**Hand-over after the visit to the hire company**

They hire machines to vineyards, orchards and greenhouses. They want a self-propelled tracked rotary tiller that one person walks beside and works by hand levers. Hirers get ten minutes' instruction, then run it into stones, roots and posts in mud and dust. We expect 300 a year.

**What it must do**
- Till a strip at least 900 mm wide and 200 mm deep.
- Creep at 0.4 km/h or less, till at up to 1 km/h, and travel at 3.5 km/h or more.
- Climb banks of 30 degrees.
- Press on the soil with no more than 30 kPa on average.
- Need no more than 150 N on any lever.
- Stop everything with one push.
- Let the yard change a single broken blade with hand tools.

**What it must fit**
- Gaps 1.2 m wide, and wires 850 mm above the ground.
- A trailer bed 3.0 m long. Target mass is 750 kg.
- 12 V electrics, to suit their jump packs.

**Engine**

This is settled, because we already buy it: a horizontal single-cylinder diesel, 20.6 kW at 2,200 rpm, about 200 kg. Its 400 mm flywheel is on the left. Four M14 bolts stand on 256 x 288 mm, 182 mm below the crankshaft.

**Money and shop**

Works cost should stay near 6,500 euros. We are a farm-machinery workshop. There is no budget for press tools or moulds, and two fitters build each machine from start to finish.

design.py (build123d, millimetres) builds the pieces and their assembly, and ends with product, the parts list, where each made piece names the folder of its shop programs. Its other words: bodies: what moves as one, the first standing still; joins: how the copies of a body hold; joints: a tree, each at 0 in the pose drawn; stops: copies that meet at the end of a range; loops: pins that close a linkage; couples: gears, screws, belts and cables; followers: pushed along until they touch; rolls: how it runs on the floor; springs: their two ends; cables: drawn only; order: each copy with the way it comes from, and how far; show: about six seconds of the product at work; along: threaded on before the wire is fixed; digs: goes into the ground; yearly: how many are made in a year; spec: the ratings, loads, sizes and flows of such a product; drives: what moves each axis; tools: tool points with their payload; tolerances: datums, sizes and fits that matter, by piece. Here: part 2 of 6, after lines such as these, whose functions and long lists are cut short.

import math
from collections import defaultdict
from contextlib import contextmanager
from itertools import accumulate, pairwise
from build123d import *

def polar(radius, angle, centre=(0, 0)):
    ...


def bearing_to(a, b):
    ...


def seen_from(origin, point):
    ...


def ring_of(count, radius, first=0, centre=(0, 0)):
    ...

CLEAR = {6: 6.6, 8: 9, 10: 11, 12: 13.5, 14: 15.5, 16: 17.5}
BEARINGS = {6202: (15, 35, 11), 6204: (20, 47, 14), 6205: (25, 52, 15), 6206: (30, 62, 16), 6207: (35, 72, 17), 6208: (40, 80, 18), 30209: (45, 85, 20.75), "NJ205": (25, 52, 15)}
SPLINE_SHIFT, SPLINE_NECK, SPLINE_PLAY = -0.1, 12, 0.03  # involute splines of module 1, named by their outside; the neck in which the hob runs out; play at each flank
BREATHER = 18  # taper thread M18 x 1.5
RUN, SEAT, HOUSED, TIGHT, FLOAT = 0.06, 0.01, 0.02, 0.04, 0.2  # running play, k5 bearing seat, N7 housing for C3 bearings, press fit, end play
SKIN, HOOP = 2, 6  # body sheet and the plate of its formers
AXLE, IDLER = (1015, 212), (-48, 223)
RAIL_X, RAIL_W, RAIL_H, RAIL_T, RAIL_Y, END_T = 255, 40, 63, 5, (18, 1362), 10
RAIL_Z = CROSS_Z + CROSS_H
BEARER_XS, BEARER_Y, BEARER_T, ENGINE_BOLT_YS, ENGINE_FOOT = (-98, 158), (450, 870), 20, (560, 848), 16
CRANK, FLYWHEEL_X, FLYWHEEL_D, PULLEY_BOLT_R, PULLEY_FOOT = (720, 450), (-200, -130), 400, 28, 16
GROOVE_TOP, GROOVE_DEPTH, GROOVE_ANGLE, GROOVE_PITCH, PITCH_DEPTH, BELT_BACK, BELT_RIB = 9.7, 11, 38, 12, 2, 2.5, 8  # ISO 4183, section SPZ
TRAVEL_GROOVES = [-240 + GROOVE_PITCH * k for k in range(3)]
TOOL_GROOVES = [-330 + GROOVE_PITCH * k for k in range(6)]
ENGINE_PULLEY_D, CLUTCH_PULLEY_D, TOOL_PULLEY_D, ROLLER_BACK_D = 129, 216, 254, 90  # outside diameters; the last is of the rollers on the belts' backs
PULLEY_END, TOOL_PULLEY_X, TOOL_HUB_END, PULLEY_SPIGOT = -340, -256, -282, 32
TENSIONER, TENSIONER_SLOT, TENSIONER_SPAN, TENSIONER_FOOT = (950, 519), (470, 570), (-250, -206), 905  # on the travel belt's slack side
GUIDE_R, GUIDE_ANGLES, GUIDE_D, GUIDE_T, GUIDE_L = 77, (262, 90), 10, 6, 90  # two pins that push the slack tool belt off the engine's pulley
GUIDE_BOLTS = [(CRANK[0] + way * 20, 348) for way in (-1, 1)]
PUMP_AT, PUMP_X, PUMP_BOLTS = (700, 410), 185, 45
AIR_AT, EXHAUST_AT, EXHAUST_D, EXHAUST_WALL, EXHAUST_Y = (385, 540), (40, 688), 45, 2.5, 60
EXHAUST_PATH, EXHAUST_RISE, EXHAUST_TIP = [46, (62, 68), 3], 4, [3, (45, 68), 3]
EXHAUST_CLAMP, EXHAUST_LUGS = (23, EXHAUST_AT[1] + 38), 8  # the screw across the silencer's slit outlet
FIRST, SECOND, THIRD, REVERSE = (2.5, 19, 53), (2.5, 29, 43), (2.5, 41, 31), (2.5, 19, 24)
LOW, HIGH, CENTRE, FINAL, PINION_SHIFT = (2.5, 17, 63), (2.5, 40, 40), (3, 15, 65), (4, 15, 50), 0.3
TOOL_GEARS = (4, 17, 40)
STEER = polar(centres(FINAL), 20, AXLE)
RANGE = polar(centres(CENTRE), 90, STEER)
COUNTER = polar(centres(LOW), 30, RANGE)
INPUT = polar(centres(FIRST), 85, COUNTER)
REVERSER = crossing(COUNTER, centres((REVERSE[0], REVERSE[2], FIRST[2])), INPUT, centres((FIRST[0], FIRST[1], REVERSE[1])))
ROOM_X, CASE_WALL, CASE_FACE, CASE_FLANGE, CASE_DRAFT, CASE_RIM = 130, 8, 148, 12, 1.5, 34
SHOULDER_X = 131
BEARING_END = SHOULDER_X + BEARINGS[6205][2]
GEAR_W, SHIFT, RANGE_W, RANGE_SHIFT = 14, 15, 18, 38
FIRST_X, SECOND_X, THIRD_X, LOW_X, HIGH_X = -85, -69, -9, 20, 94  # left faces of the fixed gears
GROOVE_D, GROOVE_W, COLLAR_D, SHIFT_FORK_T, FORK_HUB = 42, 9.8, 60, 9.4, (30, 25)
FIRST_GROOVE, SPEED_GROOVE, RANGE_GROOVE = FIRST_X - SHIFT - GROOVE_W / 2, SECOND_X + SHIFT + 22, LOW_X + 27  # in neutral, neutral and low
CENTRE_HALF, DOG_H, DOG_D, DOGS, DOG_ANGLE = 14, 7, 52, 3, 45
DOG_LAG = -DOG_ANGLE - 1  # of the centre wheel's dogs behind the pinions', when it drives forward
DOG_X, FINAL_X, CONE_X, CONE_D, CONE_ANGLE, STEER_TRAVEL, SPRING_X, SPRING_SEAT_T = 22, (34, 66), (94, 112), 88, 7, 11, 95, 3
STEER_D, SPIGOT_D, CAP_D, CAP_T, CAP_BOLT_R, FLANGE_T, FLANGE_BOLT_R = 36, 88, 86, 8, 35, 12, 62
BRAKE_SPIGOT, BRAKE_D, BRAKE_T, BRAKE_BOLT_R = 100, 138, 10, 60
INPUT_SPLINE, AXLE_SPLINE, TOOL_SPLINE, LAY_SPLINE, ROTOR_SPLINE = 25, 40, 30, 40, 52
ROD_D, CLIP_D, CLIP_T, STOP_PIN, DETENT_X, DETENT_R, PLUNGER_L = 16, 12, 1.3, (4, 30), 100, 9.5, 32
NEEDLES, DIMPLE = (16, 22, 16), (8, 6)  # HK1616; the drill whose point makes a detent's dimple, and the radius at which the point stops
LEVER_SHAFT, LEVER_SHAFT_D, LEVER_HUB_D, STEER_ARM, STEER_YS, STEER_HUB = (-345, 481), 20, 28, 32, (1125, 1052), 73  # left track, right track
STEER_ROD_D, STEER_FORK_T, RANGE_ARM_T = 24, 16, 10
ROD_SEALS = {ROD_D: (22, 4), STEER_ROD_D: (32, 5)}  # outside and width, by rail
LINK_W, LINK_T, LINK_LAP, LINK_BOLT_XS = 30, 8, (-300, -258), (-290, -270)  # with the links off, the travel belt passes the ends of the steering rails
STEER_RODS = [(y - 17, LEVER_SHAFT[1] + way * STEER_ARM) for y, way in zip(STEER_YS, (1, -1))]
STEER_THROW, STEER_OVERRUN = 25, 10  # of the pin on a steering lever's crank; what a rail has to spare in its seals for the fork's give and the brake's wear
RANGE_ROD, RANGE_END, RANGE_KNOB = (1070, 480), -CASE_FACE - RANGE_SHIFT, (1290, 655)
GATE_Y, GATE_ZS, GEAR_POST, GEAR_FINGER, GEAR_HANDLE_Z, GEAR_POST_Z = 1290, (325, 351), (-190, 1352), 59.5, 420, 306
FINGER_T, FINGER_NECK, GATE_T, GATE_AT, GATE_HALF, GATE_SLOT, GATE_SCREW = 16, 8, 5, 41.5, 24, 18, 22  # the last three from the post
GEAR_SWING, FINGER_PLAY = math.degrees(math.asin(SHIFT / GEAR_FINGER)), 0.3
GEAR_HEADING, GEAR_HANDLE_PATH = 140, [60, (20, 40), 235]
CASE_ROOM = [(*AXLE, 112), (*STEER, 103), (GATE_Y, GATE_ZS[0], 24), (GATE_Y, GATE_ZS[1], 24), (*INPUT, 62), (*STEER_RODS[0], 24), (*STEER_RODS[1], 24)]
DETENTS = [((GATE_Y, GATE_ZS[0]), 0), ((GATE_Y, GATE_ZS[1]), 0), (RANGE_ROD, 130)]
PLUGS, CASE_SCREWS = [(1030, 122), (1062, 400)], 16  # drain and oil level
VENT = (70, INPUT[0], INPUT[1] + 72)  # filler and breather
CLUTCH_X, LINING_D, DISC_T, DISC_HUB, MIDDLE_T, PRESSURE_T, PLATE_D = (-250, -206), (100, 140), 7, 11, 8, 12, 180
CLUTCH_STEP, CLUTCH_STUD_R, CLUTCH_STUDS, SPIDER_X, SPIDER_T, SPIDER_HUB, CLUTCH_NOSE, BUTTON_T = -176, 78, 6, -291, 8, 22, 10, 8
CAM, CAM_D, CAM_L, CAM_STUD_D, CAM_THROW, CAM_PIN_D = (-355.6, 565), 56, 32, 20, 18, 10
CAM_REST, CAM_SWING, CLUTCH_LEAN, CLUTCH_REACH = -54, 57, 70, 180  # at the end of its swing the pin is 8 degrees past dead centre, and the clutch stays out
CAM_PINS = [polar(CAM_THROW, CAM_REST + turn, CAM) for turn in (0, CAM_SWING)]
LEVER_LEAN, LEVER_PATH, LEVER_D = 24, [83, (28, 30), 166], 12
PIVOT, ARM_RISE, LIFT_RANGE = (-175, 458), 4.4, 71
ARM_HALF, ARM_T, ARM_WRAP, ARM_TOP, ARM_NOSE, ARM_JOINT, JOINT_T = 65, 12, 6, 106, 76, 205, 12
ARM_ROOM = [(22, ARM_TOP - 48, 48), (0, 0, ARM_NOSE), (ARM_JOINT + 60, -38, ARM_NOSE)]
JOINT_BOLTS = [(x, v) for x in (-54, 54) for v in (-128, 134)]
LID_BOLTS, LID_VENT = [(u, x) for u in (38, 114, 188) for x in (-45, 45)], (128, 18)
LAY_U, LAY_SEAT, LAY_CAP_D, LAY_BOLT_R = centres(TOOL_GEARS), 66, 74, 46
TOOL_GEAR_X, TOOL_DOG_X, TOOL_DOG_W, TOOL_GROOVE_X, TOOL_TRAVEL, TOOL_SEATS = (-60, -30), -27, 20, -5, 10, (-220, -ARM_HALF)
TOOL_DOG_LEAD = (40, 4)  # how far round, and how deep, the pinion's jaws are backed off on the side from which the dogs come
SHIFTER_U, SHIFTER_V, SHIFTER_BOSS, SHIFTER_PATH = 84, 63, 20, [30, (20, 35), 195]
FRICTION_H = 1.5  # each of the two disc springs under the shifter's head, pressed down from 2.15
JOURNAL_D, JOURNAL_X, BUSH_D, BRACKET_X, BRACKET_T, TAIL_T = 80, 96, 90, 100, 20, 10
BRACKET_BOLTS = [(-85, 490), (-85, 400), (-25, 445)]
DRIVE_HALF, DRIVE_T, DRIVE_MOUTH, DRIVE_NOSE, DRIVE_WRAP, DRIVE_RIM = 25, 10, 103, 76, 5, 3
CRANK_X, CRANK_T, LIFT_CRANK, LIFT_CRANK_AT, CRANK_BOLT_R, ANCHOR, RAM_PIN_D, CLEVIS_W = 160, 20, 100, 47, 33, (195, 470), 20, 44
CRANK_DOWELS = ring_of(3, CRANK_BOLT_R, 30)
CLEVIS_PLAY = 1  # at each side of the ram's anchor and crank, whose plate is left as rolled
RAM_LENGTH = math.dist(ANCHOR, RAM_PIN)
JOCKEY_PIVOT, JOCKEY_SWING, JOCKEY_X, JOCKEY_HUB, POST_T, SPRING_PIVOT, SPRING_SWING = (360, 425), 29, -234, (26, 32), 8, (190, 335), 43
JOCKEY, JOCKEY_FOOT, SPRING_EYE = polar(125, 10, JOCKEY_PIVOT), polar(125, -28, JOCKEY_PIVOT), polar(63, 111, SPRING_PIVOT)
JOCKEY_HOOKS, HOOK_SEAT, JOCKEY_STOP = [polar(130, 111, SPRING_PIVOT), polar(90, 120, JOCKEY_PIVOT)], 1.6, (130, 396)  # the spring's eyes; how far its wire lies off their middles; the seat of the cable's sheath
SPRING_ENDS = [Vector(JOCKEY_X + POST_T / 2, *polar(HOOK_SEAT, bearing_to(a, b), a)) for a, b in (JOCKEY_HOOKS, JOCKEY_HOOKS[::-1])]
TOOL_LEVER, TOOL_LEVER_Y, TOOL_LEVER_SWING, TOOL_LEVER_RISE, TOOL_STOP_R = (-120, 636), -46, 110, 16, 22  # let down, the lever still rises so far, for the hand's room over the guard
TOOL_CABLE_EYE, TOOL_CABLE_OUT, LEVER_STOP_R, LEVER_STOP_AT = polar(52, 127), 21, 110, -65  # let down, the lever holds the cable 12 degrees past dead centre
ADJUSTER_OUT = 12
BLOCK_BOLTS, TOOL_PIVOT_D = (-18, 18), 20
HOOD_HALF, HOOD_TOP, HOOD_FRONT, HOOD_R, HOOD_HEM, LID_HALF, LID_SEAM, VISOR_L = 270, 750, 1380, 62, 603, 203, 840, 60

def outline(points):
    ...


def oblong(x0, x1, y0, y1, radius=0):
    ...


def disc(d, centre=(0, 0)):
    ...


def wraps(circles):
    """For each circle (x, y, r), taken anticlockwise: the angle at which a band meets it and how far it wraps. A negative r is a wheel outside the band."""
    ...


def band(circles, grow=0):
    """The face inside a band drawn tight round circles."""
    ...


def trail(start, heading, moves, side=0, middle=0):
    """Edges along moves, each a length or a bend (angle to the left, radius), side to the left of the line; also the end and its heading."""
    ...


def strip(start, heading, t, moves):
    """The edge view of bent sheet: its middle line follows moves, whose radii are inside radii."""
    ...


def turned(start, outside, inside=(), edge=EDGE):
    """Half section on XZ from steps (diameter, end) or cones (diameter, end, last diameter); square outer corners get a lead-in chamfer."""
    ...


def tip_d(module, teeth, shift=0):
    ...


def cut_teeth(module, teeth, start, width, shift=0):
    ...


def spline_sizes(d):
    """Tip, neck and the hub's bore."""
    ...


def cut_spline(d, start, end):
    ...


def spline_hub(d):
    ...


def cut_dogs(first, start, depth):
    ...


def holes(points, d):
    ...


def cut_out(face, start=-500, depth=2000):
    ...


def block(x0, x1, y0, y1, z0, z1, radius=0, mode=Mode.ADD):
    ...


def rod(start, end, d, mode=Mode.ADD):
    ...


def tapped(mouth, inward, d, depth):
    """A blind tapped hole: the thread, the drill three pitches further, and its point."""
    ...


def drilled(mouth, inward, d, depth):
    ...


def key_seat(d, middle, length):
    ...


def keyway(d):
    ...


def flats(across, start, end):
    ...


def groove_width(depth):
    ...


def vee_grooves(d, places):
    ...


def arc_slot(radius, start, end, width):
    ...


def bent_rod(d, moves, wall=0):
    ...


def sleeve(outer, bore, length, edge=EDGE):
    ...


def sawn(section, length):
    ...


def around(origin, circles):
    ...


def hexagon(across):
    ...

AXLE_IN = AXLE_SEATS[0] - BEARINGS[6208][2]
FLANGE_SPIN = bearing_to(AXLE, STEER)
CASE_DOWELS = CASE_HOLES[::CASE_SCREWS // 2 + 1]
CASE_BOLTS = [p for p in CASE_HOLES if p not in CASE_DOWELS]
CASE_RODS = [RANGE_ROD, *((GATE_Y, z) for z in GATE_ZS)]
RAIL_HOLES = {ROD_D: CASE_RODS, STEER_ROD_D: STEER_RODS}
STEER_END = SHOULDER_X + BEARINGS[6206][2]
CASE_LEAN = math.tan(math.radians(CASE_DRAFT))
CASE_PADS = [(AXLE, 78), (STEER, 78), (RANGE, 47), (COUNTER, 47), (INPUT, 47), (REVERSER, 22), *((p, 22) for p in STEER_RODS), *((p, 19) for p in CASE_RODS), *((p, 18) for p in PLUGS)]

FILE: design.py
def case_hollow(stock=0):
    with BuildPart() as part:
        extrude(Pos(0, 0, -stock) * band(around(AXLE, CASE_ROOM), (ROOM_X + stock) * CASE_LEAN), ROOM_X + stock, taper=CASE_DRAFT)
        fillet(part.edges().group_by(Axis.Z)[-1], 4)
    return part.part


def case_outside(stock=0):
    """One half as cast, without its hollow, its joint face on z = 0; stock stands on the joint face and on the bosses."""
    room, lean = around(AXLE, CASE_ROOM), CASE_LEAN
    pads = [disc(2 * r, seen_from(AXLE, p)) for p, r in CASE_PADS]
    with BuildPart() as part:
        extrude(band(room, CASE_WALL + (ROOM_X + CASE_WALL) * lean), ROOM_X + CASE_WALL, taper=CASE_DRAFT)
        fillet(part.edges().group_by(Axis.Z)[-1], 8)
        extrude(Pos(0, 0, -stock) * band(room, CASE_RIM + stock * lean), CASE_FLANGE + stock, taper=CASE_DRAFT)
        fillet(part.faces().filter_by(Axis.Z).sort_by(Axis.Z)[1].inner_wires()[0].edges(), 4)
        for pad in pads:
            extrude(Pos(0, 0, ROOM_X - 2) * pad, CASE_FACE + stock - ROOM_X + 2, taper=2)
    return part.part


def case_half(right):
    def through_wall(points, d):
        extrude([Pos(0, 0, ROOM_X - 5) * disc(d, seen_from(AXLE, p)) for p in points], 30, mode=Mode.SUBTRACT)

    with BuildPart() as part:
        add(case_outside())
        add(case_hollow(), mode=Mode.SUBTRACT)
        through_wall([AXLE], SPIGOT_D)
        through_wall([STEER], BRAKE_SPIGOT)
        through_wall([RANGE, COUNTER, INPUT], BEARINGS[6205][1])
        through_wall(STEER_RODS, STEER_ROD_D)
        through_wall(CASE_RODS if right else CASE_RODS + [REVERSER], ROD_D)
        for d, rails in RAIL_HOLES.items():
            extrude([Pos(0, 0, CASE_FACE) * disc(ROD_SEALS[d][0], seen_from(AXLE, p)) for p in rails], -ROD_SEALS[d][1], dir=(0, 0, 1), mode=Mode.SUBTRACT)
        through_wall(ring_of(4, FLANGE_BOLT_R, FLANGE_SPIN + 45, AXLE) + (PLUGS if right else []), 12)
        through_wall(ring_of(4, BRAKE_BOLT_R, FLANGE_SPIN + 45, STEER) + [p for c in (RANGE, COUNTER, INPUT) for p in ring_of(3, CAP_BOLT_R, 0, c)], 8)
        holes([seen_from(AXLE, p) for p in CASE_DOWELS], 8)
        holes([seen_from(AXLE, p) for p in CASE_BOLTS], 8 if right else CLEAR[8])
        if right:
            for p, way in DETENTS:
                rod((*seen_from(AXLE, p), DETENT_X), (*seen_from(AXLE, polar(45, way, p)), DETENT_X), 10, Mode.SUBTRACT)
            top = Vector(*seen_from(AXLE, VENT[1:]), VENT[0])
            rod(top + Vector(0, 5), top - Vector(0, 20), BREATHER, Mode.SUBTRACT)
        else:
            mirror(about=Plane.XY, mode=Mode.REPLACE)
    return part.part


def make_right_case_half():
    return case_half(True)


def make_left_case_half():
    return case_half(False)


def bearing_cap(inside):
    with BuildPart() as part:
        revolve(turned(BEARING_END - CASE_FACE, [(BEARINGS[6205][1] - RUN, 0), (CAP_D, CAP_T)], inside), Axis.Z)
        holes(ring_of(3, CAP_BOLT_R), CLEAR[8])
    return part.part


def make_bearing_cap():
    return bearing_cap([(44, 1), (0, CAP_T)])


def make_seal_cap():
    return bearing_cap([(42, CAP_T - 3), (30, CAP_T)])


def cone_d(x):
    return CONE_D - 2 * (x - CONE_X[0]) * math.tan(math.radians(CONE_ANGLE))


def make_brake_cup():
    """Holds the steering shaft's bearing; the steering pinion is braked in its cone."""
    mouth, floor, end = CONE_X[0] + 2, CONE_X[1] + 2, CASE_FACE + BRAKE_T
    inside = [(cone_d(mouth), floor + STEER_TRAVEL, cone_d(floor)), (BEARINGS[6206][1], STEER_END), (52, STEER_END + 3), (0, end)]
    with BuildPart() as part:
        revolve(turned(mouth + STEER_TRAVEL, [(BRAKE_SPIGOT - RUN, CASE_FACE), (BRAKE_D, end)], inside), Axis.Z)
        holes(ring_of(4, BRAKE_BOLT_R, 45), CLEAR[8])
    return part.part


INPUT_END, INPUT_SHOULDER = CLUTCH_X[0] + 2, CLUTCH_X[1] - 2
INPUT_KEY = (25, (SECOND_X + THIRD_X + GEAR_W) / 2, 56)
COUNTER_KEY = (30, -60, 125)
RANGE_KEY = (30, 70, 90)


def make_input_shaft():
    tip, neck, _ = spline_sizes(INPUT_SPLINE)
    steps = [(20 + SEAT, INPUT_SHOULDER), (tip, CLUTCH_STEP), (neck, CLUTCH_STEP + SPLINE_NECK), (25 + SEAT, -SHOULDER_X),
             (28, FIRST_X), (tip_d(*FIRST[:2]), FIRST_X + GEAR_W), (34, SECOND_X), (25 + SEAT, BEARING_END - 1)]
    with BuildPart() as part:
        revolve(turned(INPUT_END + 1, steps), Axis.Z)
        cut_spline(INPUT_SPLINE, INPUT_SHOULDER, CLUTCH_STEP)
        cut_teeth(*FIRST[:2], FIRST_X, GEAR_W)
        key_seat(*INPUT_KEY)
        tapped((0, 0, INPUT_END + 1), (0, 0, 1), 8, 18)
    return part.part


def make_input_cluster():
    with BuildPart() as part:
        revolve(turned(SECOND_X, [(tip_d(*SECOND[:2]), SECOND_X + GEAR_W), (44, THIRD_X), (tip_d(*THIRD[:2]), THIRD_X + GEAR_W)], [(25, THIRD_X + GEAR_W)]), Axis.Z)
        cut_teeth(*SECOND[:2], SECOND_X, GEAR_W)
        cut_teeth(*THIRD[:2], THIRD_X, GEAR_W)
        keyway(25)
    return part.part


def make_input_spacer():
    return sleeve(32, 26, SHOULDER_X - THIRD_X - GEAR_W)


def make_counter_shaft():
    steps = [(25 + SEAT, -SHOULDER_X), (30 - RUN, LOW_X), (tip_d(*LOW[:2]), LOW_X + RANGE_W), (32, HIGH_X), (tip_d(*HIGH[:2]), HIGH_X + RANGE_W), (32, SHOULDER_X), (25 + SEAT, BEARING_END - 1)]
    with BuildPart() as part:
        revolve(turned(1 - BEARING_END, steps), Axis.Z)
        cut_teeth(*LOW[:2], LOW_X, RANGE_W)
        cut_teeth(*HIGH[:2], HIGH_X, RANGE_W)
        key_seat(*COUNTER_KEY)
    return part.part


def make_first_wheel():
    """Slides right into first speed and left into reverse; z = 0 is the middle of its groove."""
    teeth, end = GROOVE_W / 2, GROOVE_W / 2 + GEAR_W
    with BuildPart() as part:
        revolve(turned(-teeth - 4, [(COLLAR_D, -teeth), (GROOVE_D, teeth), (tip_d(FIRST[0], FIRST[2]), end)], [(30, end)]), Axis.Z)
        cut_teeth(FIRST[0], FIRST[2], teeth, GEAR_W)
        keyway(30)
    return part.part


def sliding_cluster(left, right, width, half):
    steps = [(tip_d(left[0], left[2]), width - half), (COLLAR_D, -GROOVE_W / 2), (GROOVE_D, GROOVE_W / 2), (COLLAR_D, half - width), (tip_d(right[0], right[2]), half)]
    with BuildPart() as part:
        revolve(turned(-half, steps, [(30, half)]), Axis.Z)
        cut_teeth(left[0], left[2], -half, width)
        cut_teeth(right[0], right[2], half - width, width)
        keyway(30)
    return part.part


def make_speed_cluster():
    return sliding_cluster(SECOND, THIRD, GEAR_W, SPEED_GROOVE - SHIFT - SECOND_X)


def make_range_cluster():
    return sliding_cluster(LOW, HIGH, RANGE_W, RANGE_GROOVE - LOW_X)


REVERSE_X, REVERSE_L, REVERSE_PIN_D = FIRST_X - 2 * SHIFT, 2 * SHIFT + GEAR_W, NEEDLES[0] - 0.01


def make_reverse_idler():
    """Runs on two needle bearings; oil reaches them by the hole in its waist."""
    with BuildPart() as part:
        revolve(turned(0, [(tip_d(REVERSE[0], REVERSE[2]), GEAR_W), (34, 2 * SHIFT), (tip_d(*REVERSE[:2]), REVERSE_L)], [(NEEDLES[1], REVERSE_L)]), Axis.Z)
        cut_teeth(REVERSE[0], REVERSE[2], 0, GEAR_W)
        cut_teeth(*REVERSE[:2], 2 * SHIFT, GEAR_W)
        rod((-20, 0, REVERSE_L / 2), (20, 0, REVERSE_L / 2), 4, Mode.SUBTRACT)
    return part.part


def clip_groove(d, start):
    return [(d, start - 0.03), (CLIP_D, start + CLIP_T + 0.03)]


REVERSE_CLIPS = (REVERSE_X - FLOAT - CLIP_T, FIRST_X + GEAR_W + FLOAT)


def make_reverse_pin():
    steps = [(ROD_D + TIGHT, -ROOM_X + 2), *clip_groove(REVERSE_PIN_D, REVERSE_CLIPS[0]), *clip_groove(REVERSE_PIN_D, REVERSE_CLIPS[1]), (REVERSE_PIN_D, REVERSE_CLIPS[1] + 4)]
    with BuildPart() as part:
        revolve(turned(1 - CASE_FACE, steps), Axis.Z)
    return part.part


def make_range_shaft():
    half = CENTRE_HALF + 1
    with BuildPart() as part:
        revolve(turned(1 - BEARING_END, [(25 + SEAT, -SHOULDER_X), (30, -half), (tip_d(*CENTRE[:2], PINION_SHIFT), half), (30 - RUN, SHOULDER_X), (25 + SEAT, BEARING_END - 1)]), Axis.Z)
        cut_teeth(*CENTRE[:2], -half, 2 * half, PINION_SHIFT)
        key_seat(*RANGE_KEY)
    return part.part


def make_steering_shaft():
    end = SHOULDER_X - SPRING_SEAT_T
    with BuildPart() as part:
        revolve(turned(1 - STEER_END, [(30 + SEAT, -end), (STEER_D - RUN, DOG_H - DOG_X), (STEER_D + TIGHT, DOG_X - DOG_H), (STEER_D - RUN, end), (30 + SEAT, STEER_END - 1)]), Axis.Z)
    return part.part


CENTRE_HOLES = ring_of(4, 60, 45)


def make_centre_wheel():
    """The dogs on its hub drive the two steering pinions; the gaps are wide, so that a pinion drops back in at speed."""
    with BuildPart() as part:
        revolve(turned(-DOG_X, [(DOG_D, -CENTRE_HALF), (tip_d(CENTRE[0], CENTRE[2], -PINION_SHIFT), CENTRE_HALF), (DOG_D, DOG_X)], [(STEER_D, DOG_X)]), Axis.Z)
        cut_teeth(CENTRE[0], CENTRE[2], -CENTRE_HALF, 2 * CENTRE_HALF, -PINION_SHIFT)
        for start in (-DOG_X, DOG_X - DOG_H):
            cut_dogs(DOG_LAG, start, DOG_H)
        holes(CENTRE_HOLES, 25)
    return part.part


def make_steering_pinion():
    steps = [(DOG_D - 1, DOG_X), (tip_d(*FINAL[:2], PINION_SHIFT), FINAL_X[1]), (DOG_D, CONE_X[0]), (CONE_D, CONE_X[1], cone_d(CONE_X[1]))]
    with BuildPart() as part:
        revolve(turned(DOG_X - DOG_H + 0.5, steps, [(STEER_D, SPRING_X), (STEERING_SPRING["outer"] + 1.5, CONE_X[1])]), Axis.Z)
        cut_teeth(*FINAL[:2], DOG_X, FINAL_X[1] - DOG_X, PINION_SHIFT)
        cut_dogs(0, DOG_X - DOG_H, DOG_H)
    return part.part


STEERING_SPRING = dict(wire=3.2, outer=45, active_coils=2.5, free_length=54, fitted_length=SHOULDER_X - SPRING_SEAT_T - SPRING_X, ends="closed")
CLUTCH_SPRING = dict(wire=3.5, outer=24, active_coils=7, free_length=55, fitted_length=CLUTCH_X[0] - SPIDER_X, ends="closed")
JOCKEY_SPRING = dict(wire=4, outer=30, active_coils=20, free_length=128, fitted_length=round((SPRING_ENDS[1] - SPRING_ENDS[0]).length, 1), ends="hooks")


def coil(spring):
    return sawn(disc(spring["outer"]).cut(disc(spring["outer"] - 2 * spring["wire"])), spring["fitted_length"])


def make_steering_spring():
    return coil(STEERING_SPRING)


def make_clutch_spring():
    return coil(CLUTCH_SPRING)


def make_jockey_spring():
    wire, outer, length = (JOCKEY_SPRING[size] for size in ("wire", "outer", "fitted_length"))
    neck, loop = outer - 2 * wire, (outer - wire) / 2
    with BuildPart() as part:
        extrude(Plane.XY.offset(neck) * disc(outer).cut(disc(outer - 2 * wire)), length - 2 * neck)
        with Locations((0, 0, loop), (0, 0, length - loop)):
            Torus(loop, wire / 2, rotation=(90, 0, 0))
        block(-outer, outer, -outer, outer, 0, length, mode=Mode.INTERSECT)  # the length is taken to the middle of the loops' wire
    return part.part


def make_spring_seat():
    with BuildPart() as part:
        revolve(turned(0, [(46, SPRING_SEAT_T - 1), (39, SPRING_SEAT_T)], [(30.3, SPRING_SEAT_T)], 0.01), Axis.Z)
    return part.part


def make_final_wheel():
    width, length = FINAL_X[1] - FINAL_X[0], AXLE_IN - FINAL_X[0]
    with BuildPart() as part:
        revolve(turned(0, [(tip_d(FINAL[0], FINAL[2], -PINION_SHIFT), width), (62, length - 3), (50, length)], [(spline_sizes(AXLE_SPLINE)[2], length)]), Axis.Z)
        cut_teeth(FINAL[0], FINAL[2], 0, width, -PINION_SHIFT)
        spline_hub(AXLE_SPLINE)
        holes(ring_of(6, 62, 30), 25)
    return part.part


def shift_fork(shaft, rail, knee=None, steers=False):
    """A steering fork also presses the brake: it is a stout closed ring behind the pinion's cone."""
    bore, half, t, rail_d = (73, 17, STEER_FORK_T, STEER_ROD_D) if steers else (GROOVE_D + 2, 11, SHIFT_FORK_T, ROD_D)
    points = [seen_from(shaft, p) for p in (rail, knee, shaft) if p]
    with BuildPart() as part:
        extrude([band([(*a, half), (*b, half)]) for a, b in zip(points, points[1:])] + [disc(bore + 23), disc(rail_d + (21 if steers else 18), points[0])], t)
        Hole(bore / 2)
        holes(points[:1], rail_d + 0.2)
        if not steers:
            away = Rot(0, 0, bearing_to(points[-2], (0, 0)))
            cut_out(away * oblong(0, bore, -bore / 2, bore / 2))
            cut_out(away * oblong(12, bore, -bore, bore))
    return part.part


SPEED_KNEE = (1252, 338)


def make_fork_hub():
    """Is welded to a shift fork and reamed square to its ground faces; a set screw places the fork on its rail."""
    d, length = FORK_HUB
    with BuildPart() as part:
        revolve(turned(0, [(d, length)], [(ROD_D, length)]), Axis.Z)
        rod((0, 0, length / 2), (d, 0, length / 2), 8, Mode.SUBTRACT)
    return part.part


def make_first_fork():
    return shift_fork(COUNTER, (GATE_Y, GATE_ZS[1]))


def make_speed_fork():
    return shift_fork(COUNTER, (GATE_Y, GATE_ZS[0]), SPEED_KNEE)


def make_range_fork():
    return shift_fork(RANGE, RANGE_ROD)


def make_left_steering_fork():
    return shift_fork(STEER, STEER_RODS[0], (1090, 380), True)


def make_right_steering_fork():
    return shift_fork(STEER, STEER_RODS[1], (1050, 340), True)


def rail_holes(dimples, stops):
    """Dimples for the detent's ball, and cross holes for the stop pins."""
    for x in dimples:
        drilled((DIMPLE[1] + 0.3 * DIMPLE[0] + 1, 0, x), (-1, 0, 0), DIMPLE[0], 1)
    for x in stops:
        rod((-ROD_D, 0, x), (ROD_D, 0, x), STOP_PIN[0], Mode.SUBTRACT)


GATE_NOTCH = 12 + 2 * FINGER_PLAY
STOP_X = CASE_FACE + STOP_PIN[0] / 2
GATE_DIMPLES, GATE_STOPS = [DETENT_X + k * SHIFT for k in (-1, 0, 1)], (-STOP_X - SHIFT, STOP_X + SHIFT)
RANGE_DIMPLES, RANGE_STOPS = [DETENT_X - k * RANGE_SHIFT / 2 for k in (2, 1, 0)], [STOP_X]  # the range arm is the other stop


def make_gate_rail():
    """The gear lever's finger works in the notch at its left end."""
    with BuildPart() as part:
        revolve(turned(GEAR_POST[0] - 16, [(ROD_D - RUN, GATE_STOPS[1] + 7)], edge=1), Axis.Z)
        rail_holes(GATE_DIMPLES, GATE_STOPS)
        cut_out(oblong(-4, 20, -20, 20), GEAR_POST[0] - GATE_NOTCH / 2, GATE_NOTCH)
    return part.part


def make_range_rail():
    with BuildPart() as part:
        revolve(turned(RANGE_END, [(ROD_D - RUN, STOP_X + 7)], edge=1), Axis.Z)
        rail_holes(RANGE_DIMPLES, RANGE_STOPS)
        tapped((0, 0, RANGE_END), (0, 0, 1), 8, 14)
    return part.part


def make_steering_rail():
    with BuildPart() as part:
        revolve(turned(LINK_LAP[0], [(STEER_ROD_D - RUN, CASE_FACE + STEER_TRAVEL + STEER_OVERRUN)], edge=1), Axis.Z)
        cut_out(oblong(-20, 0, -20, 20), LINK_LAP[0], LINK_LAP[1] - LINK_LAP[0])
        for x in LINK_BOLT_XS:
            rod((0, 0, x), (STEER_ROD_D, 0, x), 8, Mode.SUBTRACT)
    return part.part


def make_steering_link():
    """Its slot opens toward the lever's shaft: the crank's pin runs that way, and the lever gains force as the brake comes on."""
    with BuildPart() as part:
        block(LEVER_SHAFT[0] - 16, LINK_LAP[1] - 0.5, -LINK_W / 2, LINK_W / 2, 0, LINK_T, 3)
        cut_out(band([(LEVER_SHAFT[0], -LINK_W, 4.15), (LEVER_SHAFT[0], STEER_THROW + 2 - STEER_ARM, 4.15)]))
        holes([(x, 0) for x in LINK_BOLT_XS], CLEAR[8])
    return part.part


def make_plunger():
    with BuildPart() as part:
        revolve(turned(0, [(10, PLUNGER_L)], [(6.1, 12), (0, PLUNGER_L)]), Axis.Z)
        cut_out(hexagon(5), PLUNGER_L - 4)
    return part.part


def make_plunger_ball():
    with BuildPart() as part:
        Sphere(3)
    return part.part


# Engine, belts and main clutch

def make_engine():
    """Horizontal single-cylinder diesel with cooler, starter, intake elbow and silencer, its fuel tank taken off."""
    foot, (air_x, air_y), (out_x, out_z) = RAIL_Z + BEARER_T - CRANK[1], AIR_AT, EXHAUST_AT
    with BuildPart() as part:
        extrude(Plane.YZ.offset(-75) * band([(-180, foot + 20, 20), (130, foot + 20, 20), (115, 70, 50), (-180, 100, 20)]), 210)
        for y in ENGINE_BOLT_YS:
            block(BEARER_XS[0] - 24, BEARER_XS[1] + 24, y - CRANK[0] - 22, y - CRANK[0] + 22, foot, foot + ENGINE_FOOT, 8)
        holes([(x, y - CRANK[0]) for x in BEARER_XS for y in ENGINE_BOLT_YS], CLEAR[14])
        extrude(Plane.YZ.offset(135) * oblong(-125, 105, -125, 105, 40), PUMP_X - 135)
        rod((FLYWHEEL_X[1] + 2, 0, 0), (-75, 0, 0), 170)
        for y0, y1, half, high in ((-390, -190, 78, 80), (-480, -390, 90, 85), (-545, -480, 65, 60)):
            extrude(Plane.XZ.offset(-y1) * oblong(30 - half, 30 + half, -high, high, 22), y1 - y0)
        block(-70, 135, -290, 40, 75, 240, 18)
        for y in range(-260, 30, 40):
            block(-55, 120, y, y + 14, 240, 250, 4)
        rod((40, -120, 240), (40, -120, 268), 50)
        rod((40, -120, 268), (40, -120, 282), 76)
        rod((-124, 150, 185), (70, 150, 185), 92)
        rod((-110, 95, 215), (-10, 95, 215), 48)
        block(-70, 0, 70, 150, 100, 190)
        sweep(Plane.YZ.offset(110) * disc(48, (-425, -30)), Pos(0, 0, -30) * Wire(trail((110, -425), 0, [2, (90, 45), air_y - CRANK[0] + 335, (-90, 45), air_x - 75 - 202])[0]))
        rod((100, -430, 70), (100, -430, 215), 48)
        rod((100, -406, 215), (100, -620, 215), 46)
        rod((5, -640, 215), (230, -640, 215), 110)
        rod((out_x, -640, out_z - CRANK[1]), (out_x, 16 - CRANK[0], out_z - CRANK[1]), 58)
        y, z = seen_from(CRANK, EXHAUST_CLAMP)
        block(out_x - EXHAUST_LUGS, out_x + EXHAUST_LUGS, y - 7, y + 7, z - 14, z + 7)
        block(out_x - 1.5, out_x + 1.5, y - 7, y + 20, z - 20, z + 7, mode=Mode.SUBTRACT)
        rod((out_x - EXHAUST_LUGS, y, z), (out_x + EXHAUST_LUGS, y, z), CLEAR[6], Mode.SUBTRACT)
        rod((out_x, EXHAUST_Y - CRANK[0], out_z - CRANK[1]), (out_x, -CRANK[0], out_z - CRANK[1]), EXHAUST_D, Mode.SUBTRACT)
        rod((FLYWHEEL_X[1], 0, 0), (150, 0, 0), 70.1, Mode.SUBTRACT)
        pump = seen_from(CRANK, PUMP_AT)
        rod((PUMP_X - 8, *pump), (PUMP_X, *pump), 50.1, Mode.SUBTRACT)
        for way in (-1, 1):
            tapped((PUMP_X, pump[0] + way * PUMP_BOLTS, pump[1]), (-1, 0, 0), 8, 18)
    return part.part


def make_flywheel():
    with BuildPart() as part:
        revolve(turned(FLYWHEEL_X[0] - 6, [(PULLEY_SPIGOT - RUN, FLYWHEEL_X[0]), (FLYWHEEL_D, FLYWHEEL_X[1]), (70, 149)], edge=3), Axis.Z)
        cut_out(disc(300).cut(disc(150)), FLYWHEEL_X[0], 25)
        for p in ring_of(3, PULLEY_BOLT_R):
            tapped((*p, FLYWHEEL_X[0]), (0, 0, 1), 12, 24)
    return part.part


def make_air_cleaner():
    with BuildPart() as part:
        revolve(turned(-65, [(130, -55, 150), (150, 40), (160, 52), (150, 140), (176, 158), (140, 205), (140, 238, 122), (122, 262, 78), (78, 272, 20)], edge=3), Axis.Z)
        for angle in (0, 180):
            extrude(Pos(0, 0, 15) * Rot(0, 0, angle) * oblong(70, 86, -8, 8), 60)
    return part.part


def make_exhaust_elbow():
    return bent_rod(EXHAUST_D, EXHAUST_PATH, EXHAUST_WALL)


def make_exhaust_tip():
    return bent_rod(EXHAUST_D, EXHAUST_TIP, EXHAUST_WALL)


def make_engine_pulley():
    steps = [*vee_grooves(ENGINE_PULLEY_D, TOOL_GROOVES + TRAVEL_GROOVES), (ENGINE_PULLEY_D, FLYWHEEL_X[0])]
    with BuildPart() as part:
        revolve(turned(PULLEY_END, steps, [(86, FLYWHEEL_X[0] - PULLEY_FOOT), (PULLEY_SPIGOT, FLYWHEEL_X[0])]), Axis.Z)
        holes(ring_of(3, PULLEY_BOLT_R), CLEAR[12])
    return part.part


def belt(circles, grooves):
    """A banded V-belt; circles are the pulleys' outsides."""
    top, floor, edge = GROOVE_TOP / 2, groove_width(BELT_RIB) / 2, GROOVE_PITCH / 2
    ribs = [p for x in grooves for p in ((0.6, x - top), (0, x - top), (-BELT_RIB, x - floor), (-BELT_RIB, x + floor), (0, x + top), (0.6, x + top))]
    section = outline(ribs + [(0.6, grooves[-1] + edge), (BELT_BACK, grooves[-1] + edge), (BELT_BACK, grooves[0] - edge), (0.6, grooves[0] - edge)])
    with BuildPart() as part:
        for c, following, (start, sweep_by) in zip(circles, circles[1:] + circles[:1], wraps(circles)):
            first, last = (Pos(*polar(c[2], a, c)) * Rot(0, 0, a) * (Plane.XZ * section) for a in (start, start + sweep_by))
            revolve(first, Axis((c[0], c[1], 0), (0, 0, math.copysign(1, sweep_by))), abs(sweep_by))
            run = Vector(polar(following[2], start + sweep_by, following)) - Vector(polar(c[2], start + sweep_by, c))
            extrude(last, run.length, dir=run.normalized())
    return part.part


def make_travel_belt():
    return belt(around(CRANK, [(*CRANK, ENGINE_PULLEY_D / 2), (*INPUT, CLUTCH_PULLEY_D / 2), (*TENSIONER, -ROLLER_BACK_D / 2 - BELT_BACK)]), TRAVEL_GROOVES)


def make_tool_belt():
    return belt(around(CRANK, [(*PIVOT, TOOL_PULLEY_D / 2), (*JOCKEY, -ROLLER_BACK_D / 2 - BELT_BACK), (*CRANK, ENGINE_PULLEY_D / 2)]), TOOL_GROOVES)


def make_guide_plate():
    """Reaches round the engine's pulley between the two belts."""
    first, last = GUIDE_ANGLES
    with BuildPart() as part:
        extrude([arc_slot(GUIDE_R + 2, first, last + 360, 22), band(around(CRANK, [(*GUIDE_BOLTS[0], 12), (*GUIDE_BOLTS[1], 12), (*polar(GUIDE_R + 2, first + 30, CRANK), 5), (*polar(GUIDE_R + 2, first, CRANK), 10)]))], GUIDE_T, dir=(0, 0, 1))
        Hole(GUIDE_R - 9)
        holes([polar(GUIDE_R, angle) for angle in GUIDE_ANGLES], GUIDE_D + 0.2)
        holes([seen_from(CRANK, p) for p in GUIDE_BOLTS], CLEAR[8])
    return part.part


def make_belt_guide():
    return sawn(disc(GUIDE_D), GUIDE_L)


# The clutch has two discs that float on the input shaft's spline, and a plate between them that floats on the sleeves
CLUTCH_SEATS = (INPUT_END + BEARINGS[6204][2], INPUT_SHOULDER - BEARINGS[6204][2])
DISC_XS = (CLUTCH_X[1], CLUTCH_X[1] + DISC_T + MIDDLE_T)
PRESSURE_X, STUDS = DISC_XS[1] + DISC_T, ring_of(CLUTCH_STUDS, CLUTCH_STUD_R)


def make_clutch_pulley():
    seat = BEARINGS[6204][1]
    with BuildPart() as part:
        revolve(turned(CLUTCH_X[0], [*vee_grooves(CLUTCH_PULLEY_D, TRAVEL_GROOVES), (CLUTCH_PULLEY_D, CLUTCH_X[1])], [(seat, CLUTCH_SEATS[0]), (40, CLUTCH_SEATS[1]), (seat, CLUTCH_X[1])]), Axis.Z)
        holes(STUDS, 12.5)
    return part.part


def make_clutch_spacer():
    return sleeve(27, 20.3, CLUTCH_SEATS[1] - CLUTCH_SEATS[0])


def make_clutch_disc():
    with BuildPart() as part:
        revolve(turned(0, [(36, DISC_HUB)], [(spline_sizes(INPUT_SPLINE)[2], DISC_HUB)]), Axis.Z)
        extrude(Pos(0, 0, 2) * disc(LINING_D[0]).cut(disc(36)), DISC_T - 4, dir=(0, 0, 1))
        extrude(disc(LINING_D[1]).cut(disc(LINING_D[0])), DISC_T, dir=(0, 0, 1))
        spline_hub(INPUT_SPLINE)
    return part.part


def clutch_plate(t, hole):
    with BuildPart() as part:
        revolve(turned(0, [(PLATE_D, t)], [(LINING_D[0] - 10, t)]), Axis.Z)
        holes(STUDS, hole)
    return part.part


def make_middle_plate():
    return clutch_plate(MIDDLE_T, 12.5)


def make_pressure_plate():
    return clutch_plate(PRESSURE_T, 8)


def make_clutch_sleeve():
    return sawn(disc(12).cut(disc(9)), PRESSURE_X - SPIDER_X)


def make_clutch_spider():
    with BuildPart() as part:
        revolve(turned(0, [(PLATE_D, SPIDER_T), (60, SPIDER_HUB)], [(38, SPIDER_HUB - BEARINGS[6204][2]), (BEARINGS[6204][1], SPIDER_HUB)]), Axis.Z)
        holes(STUDS, CLEAR[8])
    return part.part


def make_release_button():
    """Its screw sets the clutch lever's free play as the lining wears."""
    with BuildPart() as part:
        revolve(turned(-SPIDER_HUB, [(20 + SEAT, 0), (26, BUTTON_T)]), Axis.Z)
        tapped((0, 0, BUTTON_T), (0, 0, -1), 8, 18)
    return part.part


# Hand levers

BRACKET_Y = STEER_YS[1] - 42
HOOP_Y = HOOD_FRONT - SKIN - HOOP
CLUTCH_HUB_Y = BRACKET_Y + 2 * STEER_HUB


def make_lever_shaft():
    with BuildPart() as part:
        revolve(turned(0, [(LEVER_SHAFT_D - 0.2, HOOP_Y + HOOP - 0.5 - BRACKET_Y)]), Axis.Z)
        tapped((0, 0, 0), (0, 0, 1), 10, 18)
    return part.part


def make_steering_hub():
    return sleeve(LEVER_HUB_D, LEVER_SHAFT_D, STEER_HUB - FLOAT)

def make_clutch_hub():
    return sawn(disc(LEVER_HUB_D).cut(disc(LEVER_SHAFT_D)), HOOP_Y - CLUTCH_HUB_Y - 2 * FLOAT)


def make_lever_rod():
    return bent_rod(LEVER_D, LEVER_PATH)


def hub_plate(reach, nose):
    extrude(band([(0, 0, 21), (0, reach, nose)]), 8)
    Hole(LEVER_HUB_D / 2 + 0.1)


def make_steering_crank():
    with BuildPart() as part:
        hub_plate(STEER_THROW, 12)
        holes([(0, STEER_THROW)], 8)
    return part.part


def make_clutch_finger():
    with BuildPart() as part:
        hub_plate(INPUT[1] - LEVER_SHAFT[1], CLUTCH_NOSE)
        cut_out(oblong(CLUTCH_NOSE, 30, 20, 60))
    return part.part


def make_clutch_crank():
    """The ends of its slot stop the clutch lever."""
    near, far = (math.dist(LEVER_SHAFT, p) for p in CAM_PINS)
    with BuildPart() as part:
        hub_plate(far, 15)
        cut_out(band([(0, near + 0.15, CAM_PIN_D / 2 + 0.15), (0, far - 0.15, CAM_PIN_D / 2 + 0.15)]))
    return part.part


CAM_BORE = 22


def make_clutch_stud():
    with BuildPart() as part:
        revolve(turned(0, [(CAM_STUD_D - 0.1, HOOP + CAM_BORE - 1)]), Axis.Z)
    return part.part


def make_clutch_cam():
    with BuildPart() as part:
        revolve(turned(0, [(CAM_D, CAM_L - FLOAT)], [(CAM_STUD_D, CAM_BORE), (0, CAM_L - FLOAT)]), Axis.Z)
        drilled((CAM_THROW, 0, CAM_L - FLOAT), (0, 0, -1), CAM_PIN_D, 16)
    return part.part


def make_clutch_rod():
    return sawn(disc(LEVER_D), CLUTCH_REACH - CAM_D / 2)


def make_grip(bore=LEVER_D, length=62):
    with BuildPart() as part:
        revolve(turned(0, [(bore + 8, length - 5, 27), (27, length, 20)], [(bore - 0.4, length - 8), (0, length)]), Axis.Z)
    return part.part


def make_long_grip():
    return make_grip(ROD_D, 85)


def make_ball_knob():
    with BuildPart() as part:
        Sphere(19)
        rod((0, 0, 2), (0, 0, -20), KNOB_BORE, Mode.SUBTRACT)
    return part.part


GEAR_SLEEVE = GEAR_HANDLE_Z + 16 - GEAR_POST_Z
GEAR_LIFT = GATE_ZS[1] - GATE_ZS[0]


def make_gear_post():
    with BuildPart() as part:
        revolve(turned(0, [(ROD_D - 0.15, GEAR_SLEEVE + GEAR_LIFT)]), Axis.Z)
        tapped((0, 0, 0), (0, 0, 1), 10, 20)
        tapped((0, 0, GEAR_SLEEVE + GEAR_LIFT), (0, 0, -1), 8, 16)
    return part.part


def make_gear_sleeve():
    return sawn(disc(24).cut(disc(ROD_D)), GEAR_SLEEVE)


def make_gear_finger():
    """Thicker than the gap between the two rails."""
    with BuildPart() as part:
        extrude([band([(0, 0, 18), (28, 0, FINGER_NECK / 2)]), oblong(0, GEAR_FINGER, -FINGER_NECK / 2, FINGER_NECK / 2), disc(12, (GEAR_FINGER, 0))], FINGER_T)
        Hole(24.2 / 2)
    return part.part


def make_gear_gate():
    """An H: the finger changes rails only in neutral, and in first or reverse it rests on the bar between the slots."""
    levels = [z - GEAR_POST_Z for z in GATE_ZS]
    top, high = levels[1] + FINGER_T + 1, FINGER_T / 2 + FINGER_PLAY
    slots = [oblong(-GATE_SLOT, GATE_SLOT, z - high, z + high, 1) for z in levels] + [oblong(-FINGER_NECK / 2 - 0.5, FINGER_NECK / 2 + 0.5, *levels)]
    with BuildPart() as part:
        extrude(Plane.YZ * strip((12, -GATE_T / 2), 180, GATE_T, [12 + GATE_AT - 1.5 * GATE_T, (-90, GATE_T), top - GATE_T]), GATE_HALF, both=True)
        extrude([Plane.XZ.offset(GATE_AT) * slot for slot in slots], GATE_T, both=True, mode=Mode.SUBTRACT)
        Hole(CLEAR[10] / 2)
        holes([(0, -GATE_SCREW)], 6)
    return part.part


def make_gear_handle():
    return bent_rod(LEVER_D, GEAR_HANDLE_PATH)


def make_range_arm():
    points = [seen_from(RANGE_ROD, p) for p in (RANGE_ROD, (1108, 645), RANGE_KNOB)]
    with BuildPart() as part:
        extrude([band([(*a, 15), (*b, 15)]) for a, b in zip(points, points[1:])], RANGE_ARM_T)
        holes(points[:1], CLEAR[8])
        holes(points[2:], CLEAR[6])
    return part.part


RANGE_PULL, KNOB_BORE = 136, 14


def make_range_pull():
    with BuildPart() as part:
        revolve(turned(0, [(KNOB_BORE, RANGE_PULL)]), Axis.Z)
        tapped((0, 0, 0), (0, 0, 1), 6, 14)
    return part.part


def make_lever_block():
    with BuildPart() as part:
        block(-35, 40, -15, 15, 0, -TOOL_LEVER_Y)
        tapped((0, 0, -TOOL_LEVER_Y), (0, 0, -1), 10, 16)
        drilled((-TOOL_STOP_R, 0, -TOOL_LEVER_Y), (0, 0, -1), 8, 14)
        for x in BLOCK_BOLTS:
            tapped((x, 0, 0), (0, 0, 1), 8, 15)
    return part.part


def make_pivot_bush():
    with BuildPart() as part:
        revolve(turned(0, [(TOOL_PIVOT_D - 0.1, 9 + FLOAT), (28, 12)], [(10.5, 12)]), Axis.Z)
    return part.part


def make_tool_lever_plate():
    with BuildPart() as part:
        extrude([Rot(0, 0, -TOOL_LEVER_RISE) * band([(-TOOL_LEVER_ROOT, -11, 0), (-14, 0, 26), (-TOOL_LEVER_ROOT, 11, 0)]), disc(64), band([(0, 0, 24), (*TOOL_CABLE_EYE, 11)])], 8)
        Hole(TOOL_PIVOT_D / 2)
        holes([TOOL_CABLE_EYE], 8)
        cut_out(arc_slot(TOOL_STOP_R, 180, 180 + TOOL_LEVER_SWING, 8.2))
    return part.part


def make_lever_cable_stop():
    """Hangs under the lever block; X runs from the lever's pivot to the cable's sheath."""
    with BuildPart() as part:
        extrude(Plane.XZ * strip((0, -POST_T / 2 - 1), 0, POST_T, [LEVER_STOP_R - POST_T - 12, (90, 12), TOOL_CABLE_OUT]), 12, both=True)
        cut_out(Rot(0, 0, -LEVER_STOP_AT) * oblong(-50, 50, -15, 50))
        rod((LEVER_STOP_R - POST_T, 0, TOOL_CABLE_OUT), (LEVER_STOP_R, 0, TOOL_CABLE_OUT), 8, Mode.SUBTRACT)
    return part.part


def make_cable_adjuster():
    """A hollow M8 screw; the sheath sits in its head."""
    with BuildPart() as part:
        extrude(hexagon(10), 12)
        rod((0, 0, 0), (0, 0, -ADJUSTER_OUT - POST_T), 8)
        Hole(5.2 / 2)
    return part.part


TOOL_LEVER_ROOT = 80
TOOL_LEVER_PATH = [25, (45, 40), 80]


def make_tool_lever_rod():
    """Bends rearward, so that the hand clears the hood's wall; its whole swing passes under 850."""
    return bent_rod(ROD_D, TOOL_LEVER_PATH)


JOCKEY_SPAN = (TOOL_GROOVES[0] - 10, TOOL_GROOVES[-1] + 10)


def make_jockey_arm():
    """Its foot falls on the frame's rail."""
    roller, foot, hook = (seen_from(JOCKEY_PIVOT, p) for p in (JOCKEY, JOCKEY_FOOT, JOCKEY_HOOKS[1]))
    with BuildPart() as part:
        extrude([band([(0, 0, 22), (*roller, 16)]), band([(0, 0, 14), (*foot, 9)]), band([(0, 0, 14), (*hook, 11)])], POST_T)
        Hole(JOCKEY_HUB[0] / 2 + 0.1)
        holes([roller, hook], CLEAR[8])
    return part.part


def make_spring_lever():
    hook, eye = (seen_from(SPRING_PIVOT, p) for p in (JOCKEY_HOOKS[0], SPRING_EYE))
    with BuildPart() as part:
        extrude(band([(0, 0, 21), (*hook, 11)]), POST_T)
        Hole(JOCKEY_HUB[0] / 2 + 0.1)
        holes([hook, eye], CLEAR[8])
    return part.part


def make_jockey_hub():
    return sleeve(JOCKEY_HUB[0], ROD_D, JOCKEY_HUB[1])


def roller_axle(shoulder, span):
    end = shoulder + span[1] - span[0] - FLOAT
    with BuildPart() as part:
        revolve(turned(0, [(21, shoulder), (15 + SEAT, end)]), Axis.Z)
        tapped((0, 0, 0), (0, 0, 1), 8, 16)
        tapped((0, 0, end), (0, 0, -1), 6, 12)
    return part.part


def belt_roller(span):
    length, (_, seat, width) = span[1] - span[0], BEARINGS[6202]
    with BuildPart() as part:
        revolve(turned(0, [(ROLLER_BACK_D, length)], [(seat, width), (30, length - width), (seat, length)]), Axis.Z)
    return part.part


def roller_spacer(span):
    """Between the bearings' inner rings, so that the end bolt clamps those and not the balls."""
    return sleeve(21, 15.2, span[1] - span[0] - 2 * BEARINGS[6202][2])


def make_jockey_spacer():
    return roller_spacer(JOCKEY_SPAN)


def make_tensioner_spacer():
    return roller_spacer(TENSIONER_SPAN)


def make_jockey_axle():
    return roller_axle(JOCKEY_X - JOCKEY_SPAN[1], JOCKEY_SPAN)


def make_jockey_roller():
    return belt_roller(JOCKEY_SPAN)


def make_tensioner_axle():
    return roller_axle(TENSIONER_SPAN[0] + RAIL_X, TENSIONER_SPAN)


def make_tensioner_roller():
    return belt_roller(TENSIONER_SPAN)


# Tool drive and arm: one oil room, sealed with compound and filled through the breather's hole

def make_arm_side():
    (corner, nose, tail), out = ARM_ROOM, 2 * ARM_WRAP
    with BuildPart() as part:
        extrude(band([corner, nose, tail, (tail[0], corner[1], corner[2])], out), ARM_T)
        cut_out(oblong(ARM_JOINT, 500, -200, 200))
        Hole(SPIGOT_D / 2)
        holes([(LAY_U, 0)], LAY_CAP_D)
        holes(ring_of(4, FLANGE_BOLT_R, 45), 12)
        holes(ring_of(4, LAY_BOLT_R, 45, (LAY_U, 0)), 8)
    return part.part


def make_arm_wrap():
    corner, nose, tail = ARM_ROOM
    (_, _), (meets, sweep_by), _ = wraps(ARM_ROOM)
    leaves = polar(nose[2] + ARM_WRAP, meets + sweep_by, nose)
    between = math.dist(polar(corner[2], meets, corner), polar(nose[2], meets, nose))
    floor = (ARM_JOINT - leaves[0]) / math.cos(math.radians(meets + sweep_by + 90)) - 1
    with BuildPart() as part:
        extrude(strip((ARM_JOINT, ARM_TOP + ARM_WRAP / 2), 180, ARM_WRAP, [ARM_JOINT - corner[0], ((meets - 90) % 360, corner[2]), between, (sweep_by, nose[2]), floor]), ARM_HALF, both=True)
        top = Plane.XZ.offset(-ARM_TOP - ARM_WRAP)
        extrude([top * oblong(50, 178, -32, 32, 10), *(top * disc(6, p) for p in LID_BOLTS)], ARM_WRAP, mode=Mode.SUBTRACT)
    return part.part


def joint_plate(half, hole):
    with BuildPart() as part:
        block(-82, 82, -146, 152, 0, JOINT_T, 10)
        cut_out(oblong(1 - half, half - 1, 2 - DRIVE_MOUTH, DRIVE_MOUTH - 2, 3))
        holes(JOINT_BOLTS, hole)
    return part.part


def make_arm_flange():
    return joint_plate(ARM_HALF, 12)


def make_drive_case_flange():
    return joint_plate(DRIVE_HALF + 1, CLEAR[12])


def make_arm_lid():
    with BuildPart() as part:
        block(25, ARM_JOINT - 7, -57, 57, 0, 8, 10)
        holes(LID_BOLTS, CLEAR[6])
        holes([(SHIFTER_U, TOOL_GROOVE_X)], ROD_D + 1)
        holes([LID_VENT], BREATHER)
    return part.part


def make_shifter_boss():
    return sleeve(36, ROD_D, SHIFTER_BOSS)


LID_V = ARM_TOP + ARM_WRAP
SHIFTER_TOP = LID_V + 8 + SHIFTER_BOSS - SHIFTER_V


SHIFTER_HEAD, SHIFTER_SEAT = (36, 15), SHIFTER_TOP + 2 * FRICTION_H


def make_shifter_shaft():
    d, groove, end = ROD_D - RUN, SHIFTER_TOP - SHIFTER_BOSS / 2, SHIFTER_SEAT + SHIFTER_HEAD[1]
    with BuildPart() as part:
        revolve(turned(0, [(d, 8), (22, LID_V - SHIFTER_V), (d, groove - 1.4), (12.6, groove + 1.4), (d, end - 0.5)]), Axis.Z)
        flats(12, SHIFTER_SEAT, end)
        tapped((0, 0, end - 0.5), (0, 0, -1), 6, 14)
    return part.part


def make_disc_spring():
    """DIN 2093 B 31.5, as fitted; it stands on its outer edge."""
    t = 1.25
    with BuildPart() as part:
        revolve(Plane.XZ * outline([(31.5 / 2, 0), (31.5 / 2, t), (16.3 / 2, FRICTION_H), (16.3 / 2, FRICTION_H - t)]), Axis.Z)
    return part.part


def make_shifter_arm():
    with BuildPart() as part:
        extrude(band([(0, 0, 15), (SHIFTER_U, 0, 11)]), 8)
        Hole(ROD_D / 2 + 0.1)
        holes([(SHIFTER_U, 0)], 10)
    return part.part


def make_shifter_head():
    with BuildPart() as part:
        extrude(disc(SHIFTER_HEAD[0]), SHIFTER_HEAD[1])
        cut_out(disc(ROD_D + 0.2).intersect(oblong(-10, 10, -6.1, 6.1))[0])
    return part.part


def make_shifter_handle():
    return bent_rod(KNOB_BORE, SHIFTER_PATH)


TOOL_KEY = (30, -3.5, 40)
TOOL_CLIPS = (TOOL_DOG_X + FLOAT, 10 + TOOL_TRAVEL)
TOOL_NECK = TOOL_SEATS[0] - BEARINGS[6206][2]
TOOL_SPLINE_SPAN = (TOOL_HUB_END + 1, TOOL_NECK - SPLINE_NECK)


def make_tool_shaft():
    """Both its bearings lie in the left trunnion, the larger one next to the pinion."""
    d, (tip, neck, _) = 30 - RUN, spline_sizes(TOOL_SPLINE)
    steps = [(tip, TOOL_SPLINE_SPAN[1]), (neck, TOOL_NECK), (30 + SEAT, TOOL_SEATS[0]), (35 - RUN, TOOL_SEATS[1] - BEARINGS[6207][2]), (35 + SEAT, TOOL_SEATS[1]), (42, TOOL_GEAR_X[0] - FLOAT),
             *(step for x in TOOL_CLIPS for step in ((d, x), (28.6, x + 1.6))), (d, TOOL_CLIPS[1] + 6)]
    with BuildPart() as part:
        revolve(turned(TOOL_SPLINE_SPAN[0], steps), Axis.Z)
        cut_spline(TOOL_SPLINE, *TOOL_SPLINE_SPAN)
        key_seat(*TOOL_KEY)
        tapped((0, 0, TOOL_SPLINE_SPAN[0]), (0, 0, 1), 12, 24)
    return part.part


def make_tool_pinion():
    """Runs free on the tool shaft until the dog collar enters its slot; the dogs first drop onto a step, and the driving flanks line them up."""
    end, (lead, depth) = TOOL_DOG_X + DOG_H + 1, TOOL_DOG_LEAD
    slot = oblong(-40, 40, -TOOL_DOG_W / 2 - FINGER_PLAY, TOOL_DOG_W / 2 + FINGER_PLAY)
    with BuildPart() as part:
        revolve(turned(TOOL_GEAR_X[0], [(tip_d(*TOOL_GEARS[:2]), TOOL_GEAR_X[1]), (56, end)], [(30, TOOL_DOG_X), (39, end)]), Axis.Z)
        cut_teeth(*TOOL_GEARS[:2], TOOL_GEAR_X[0], TOOL_GEAR_X[1] - TOOL_GEAR_X[0])
        cut_out(slot, TOOL_DOG_X, 20)
        cut_out(Rot(0, 0, lead) * slot, end - depth, 20)
    return part.part


def make_dog_collar():
    face, end = TOOL_DOG_X + DOG_H + 1, TOOL_CLIPS[1] - TOOL_TRAVEL
    with BuildPart() as part:
        revolve(turned(TOOL_DOG_X + 1, [(56, TOOL_GROOVE_X - 5 - FINGER_PLAY), (GROOVE_D - 1, TOOL_GROOVE_X + 5 + FINGER_PLAY), (56, end)], [(39, face), (30, end)]), Axis.Z)
        flats(TOOL_DOG_W, TOOL_DOG_X, face)
        keyway(30)
    return part.part


def trunnion(end, inside):
    revolve(turned(ARM_HALF, [(SPIGOT_D - RUN, JOURNAL_X), (JOURNAL_D - 0.1, end)], inside), Axis.Z)


def make_left_trunnion():
    end = -TOOL_SEATS[0] + 28
    with BuildPart() as part:
        trunnion(end, [(BEARINGS[6207][1] - HOUSED, ARM_HALF + BEARINGS[6207][2] + FLOAT), (54, -TOOL_SEATS[0]), (BEARINGS[6206][1] - HOUSED, end)])
    return part.part


def make_right_trunnion():
    with BuildPart() as part:
        trunnion(CRANK_X, [(50, CRANK_X)])
        for p in ring_of(6, CRANK_BOLT_R):
            tapped((*p, CRANK_X), (0, 0, -1), 8, 18)
        for p in CRANK_DOWELS:
            drilled((*p, CRANK_X), (0, 0, -1), 8, 14)
    return part.part


def make_trunnion_bush():
    end = BRACKET_X + BRACKET_T - JOURNAL_X - FLOAT
    with BuildPart() as part:
        revolve(turned(0, [(100, BRACKET_X - JOURNAL_X - FLOAT), (BUSH_D + 2 * TIGHT, end)], [(JOURNAL_D, end)]), Axis.Z)
    return part.part


def make_pivot_bracket():
    bolts = [seen_from(PIVOT, p) for p in BRACKET_BOLTS]
    with BuildPart() as part:
        extrude(band([(0, 0, 62), (*bolts[1], 20), (*bolts[2], 20), (*bolts[0], 20)]), BRACKET_T)
        Hole(BUSH_D / 2)
        holes(bolts, 12)
    return part.part


def make_lift_crank():
    with BuildPart() as part:
        extrude([disc(90), band([(0, 0, 22), (LIFT_CRANK, 0, 21)])], CRANK_T)
        holes([(LIFT_CRANK, 0)], RAM_PIN_D)
        holes(ring_of(6, CRANK_BOLT_R), CLEAR[8])
        holes(CRANK_DOWELS, 8)
    return part.part


def make_ram_pin():
    with BuildPart() as part:
        revolve(turned(-5, [(30, 0), (RAM_PIN_D - 0.1, CLEVIS_W + 0.4)]), Axis.Z)
        tapped((0, 0, CLEVIS_W + 0.4), (0, 0, -1), 8, 16)
    return part.part


def clevis(length, throat):
    extrude(band([(0, 0, 20), (length, -18, 0), (length, 18, 0)]), CLEVIS_W / 2, both=True)
    cut_out(oblong(-30, throat, -30, 30), -CRANK_T / 2 - CLEVIS_PLAY, CRANK_T + 2 * CLEVIS_PLAY)
    Hole(RAM_PIN_D / 2)


RAM_PORTS = (62, 215)


def make_ram_barrel():
    with BuildPart() as part:
        clevis(42, 32)
        rod((42, 0, 0), (RAM_LENGTH - 72, 0, 0), 60)
        for x in RAM_PORTS:
            rod((x, 20, 0), (x, 42, 0), 22)
        rod((52, 0, 0), (RAM_LENGTH, 0, 0), 25.05, Mode.SUBTRACT)
    return part.part


def make_ram_rod():
    with BuildPart() as part:
        clevis(62, 50)
        rod((62, 0, 0), (RAM_LENGTH - 52, 0, 0), 25)
    return part.part


def make_tool_pulley():
    with BuildPart() as part:
        revolve(turned(PULLEY_END, [*vee_grooves(TOOL_PULLEY_D, TOOL_GROOVES), (TOOL_PULLEY_D, TOOL_PULLEY_X), (45, TOOL_NECK - 2), (40, TOOL_NECK)], [(spline_sizes(TOOL_SPLINE)[2], TOOL_NECK)]), Axis.Z)
        add(tool_pulley_dish(), mode=Mode.SUBTRACT)
        spline_hub(TOOL_SPLINE)
    return part.part


def tool_pulley_dish(stock=0):
    """The hollow that is cast round the hub."""
    web, rim = TOOL_PULLEY_X - 12, TOOL_PULLEY_D / 2 - 21
    with BuildPart() as part:
        revolve(Plane.XZ * outline([(0, PULLEY_END - 10), (rim + 2, PULLEY_END - 10), (rim - 1, web - 6), (rim - 7, web), (38, web), (32, web - 6), (31, TOOL_HUB_END - stock), (0, TOOL_HUB_END - stock)]), Axis.Z)
    return part.part
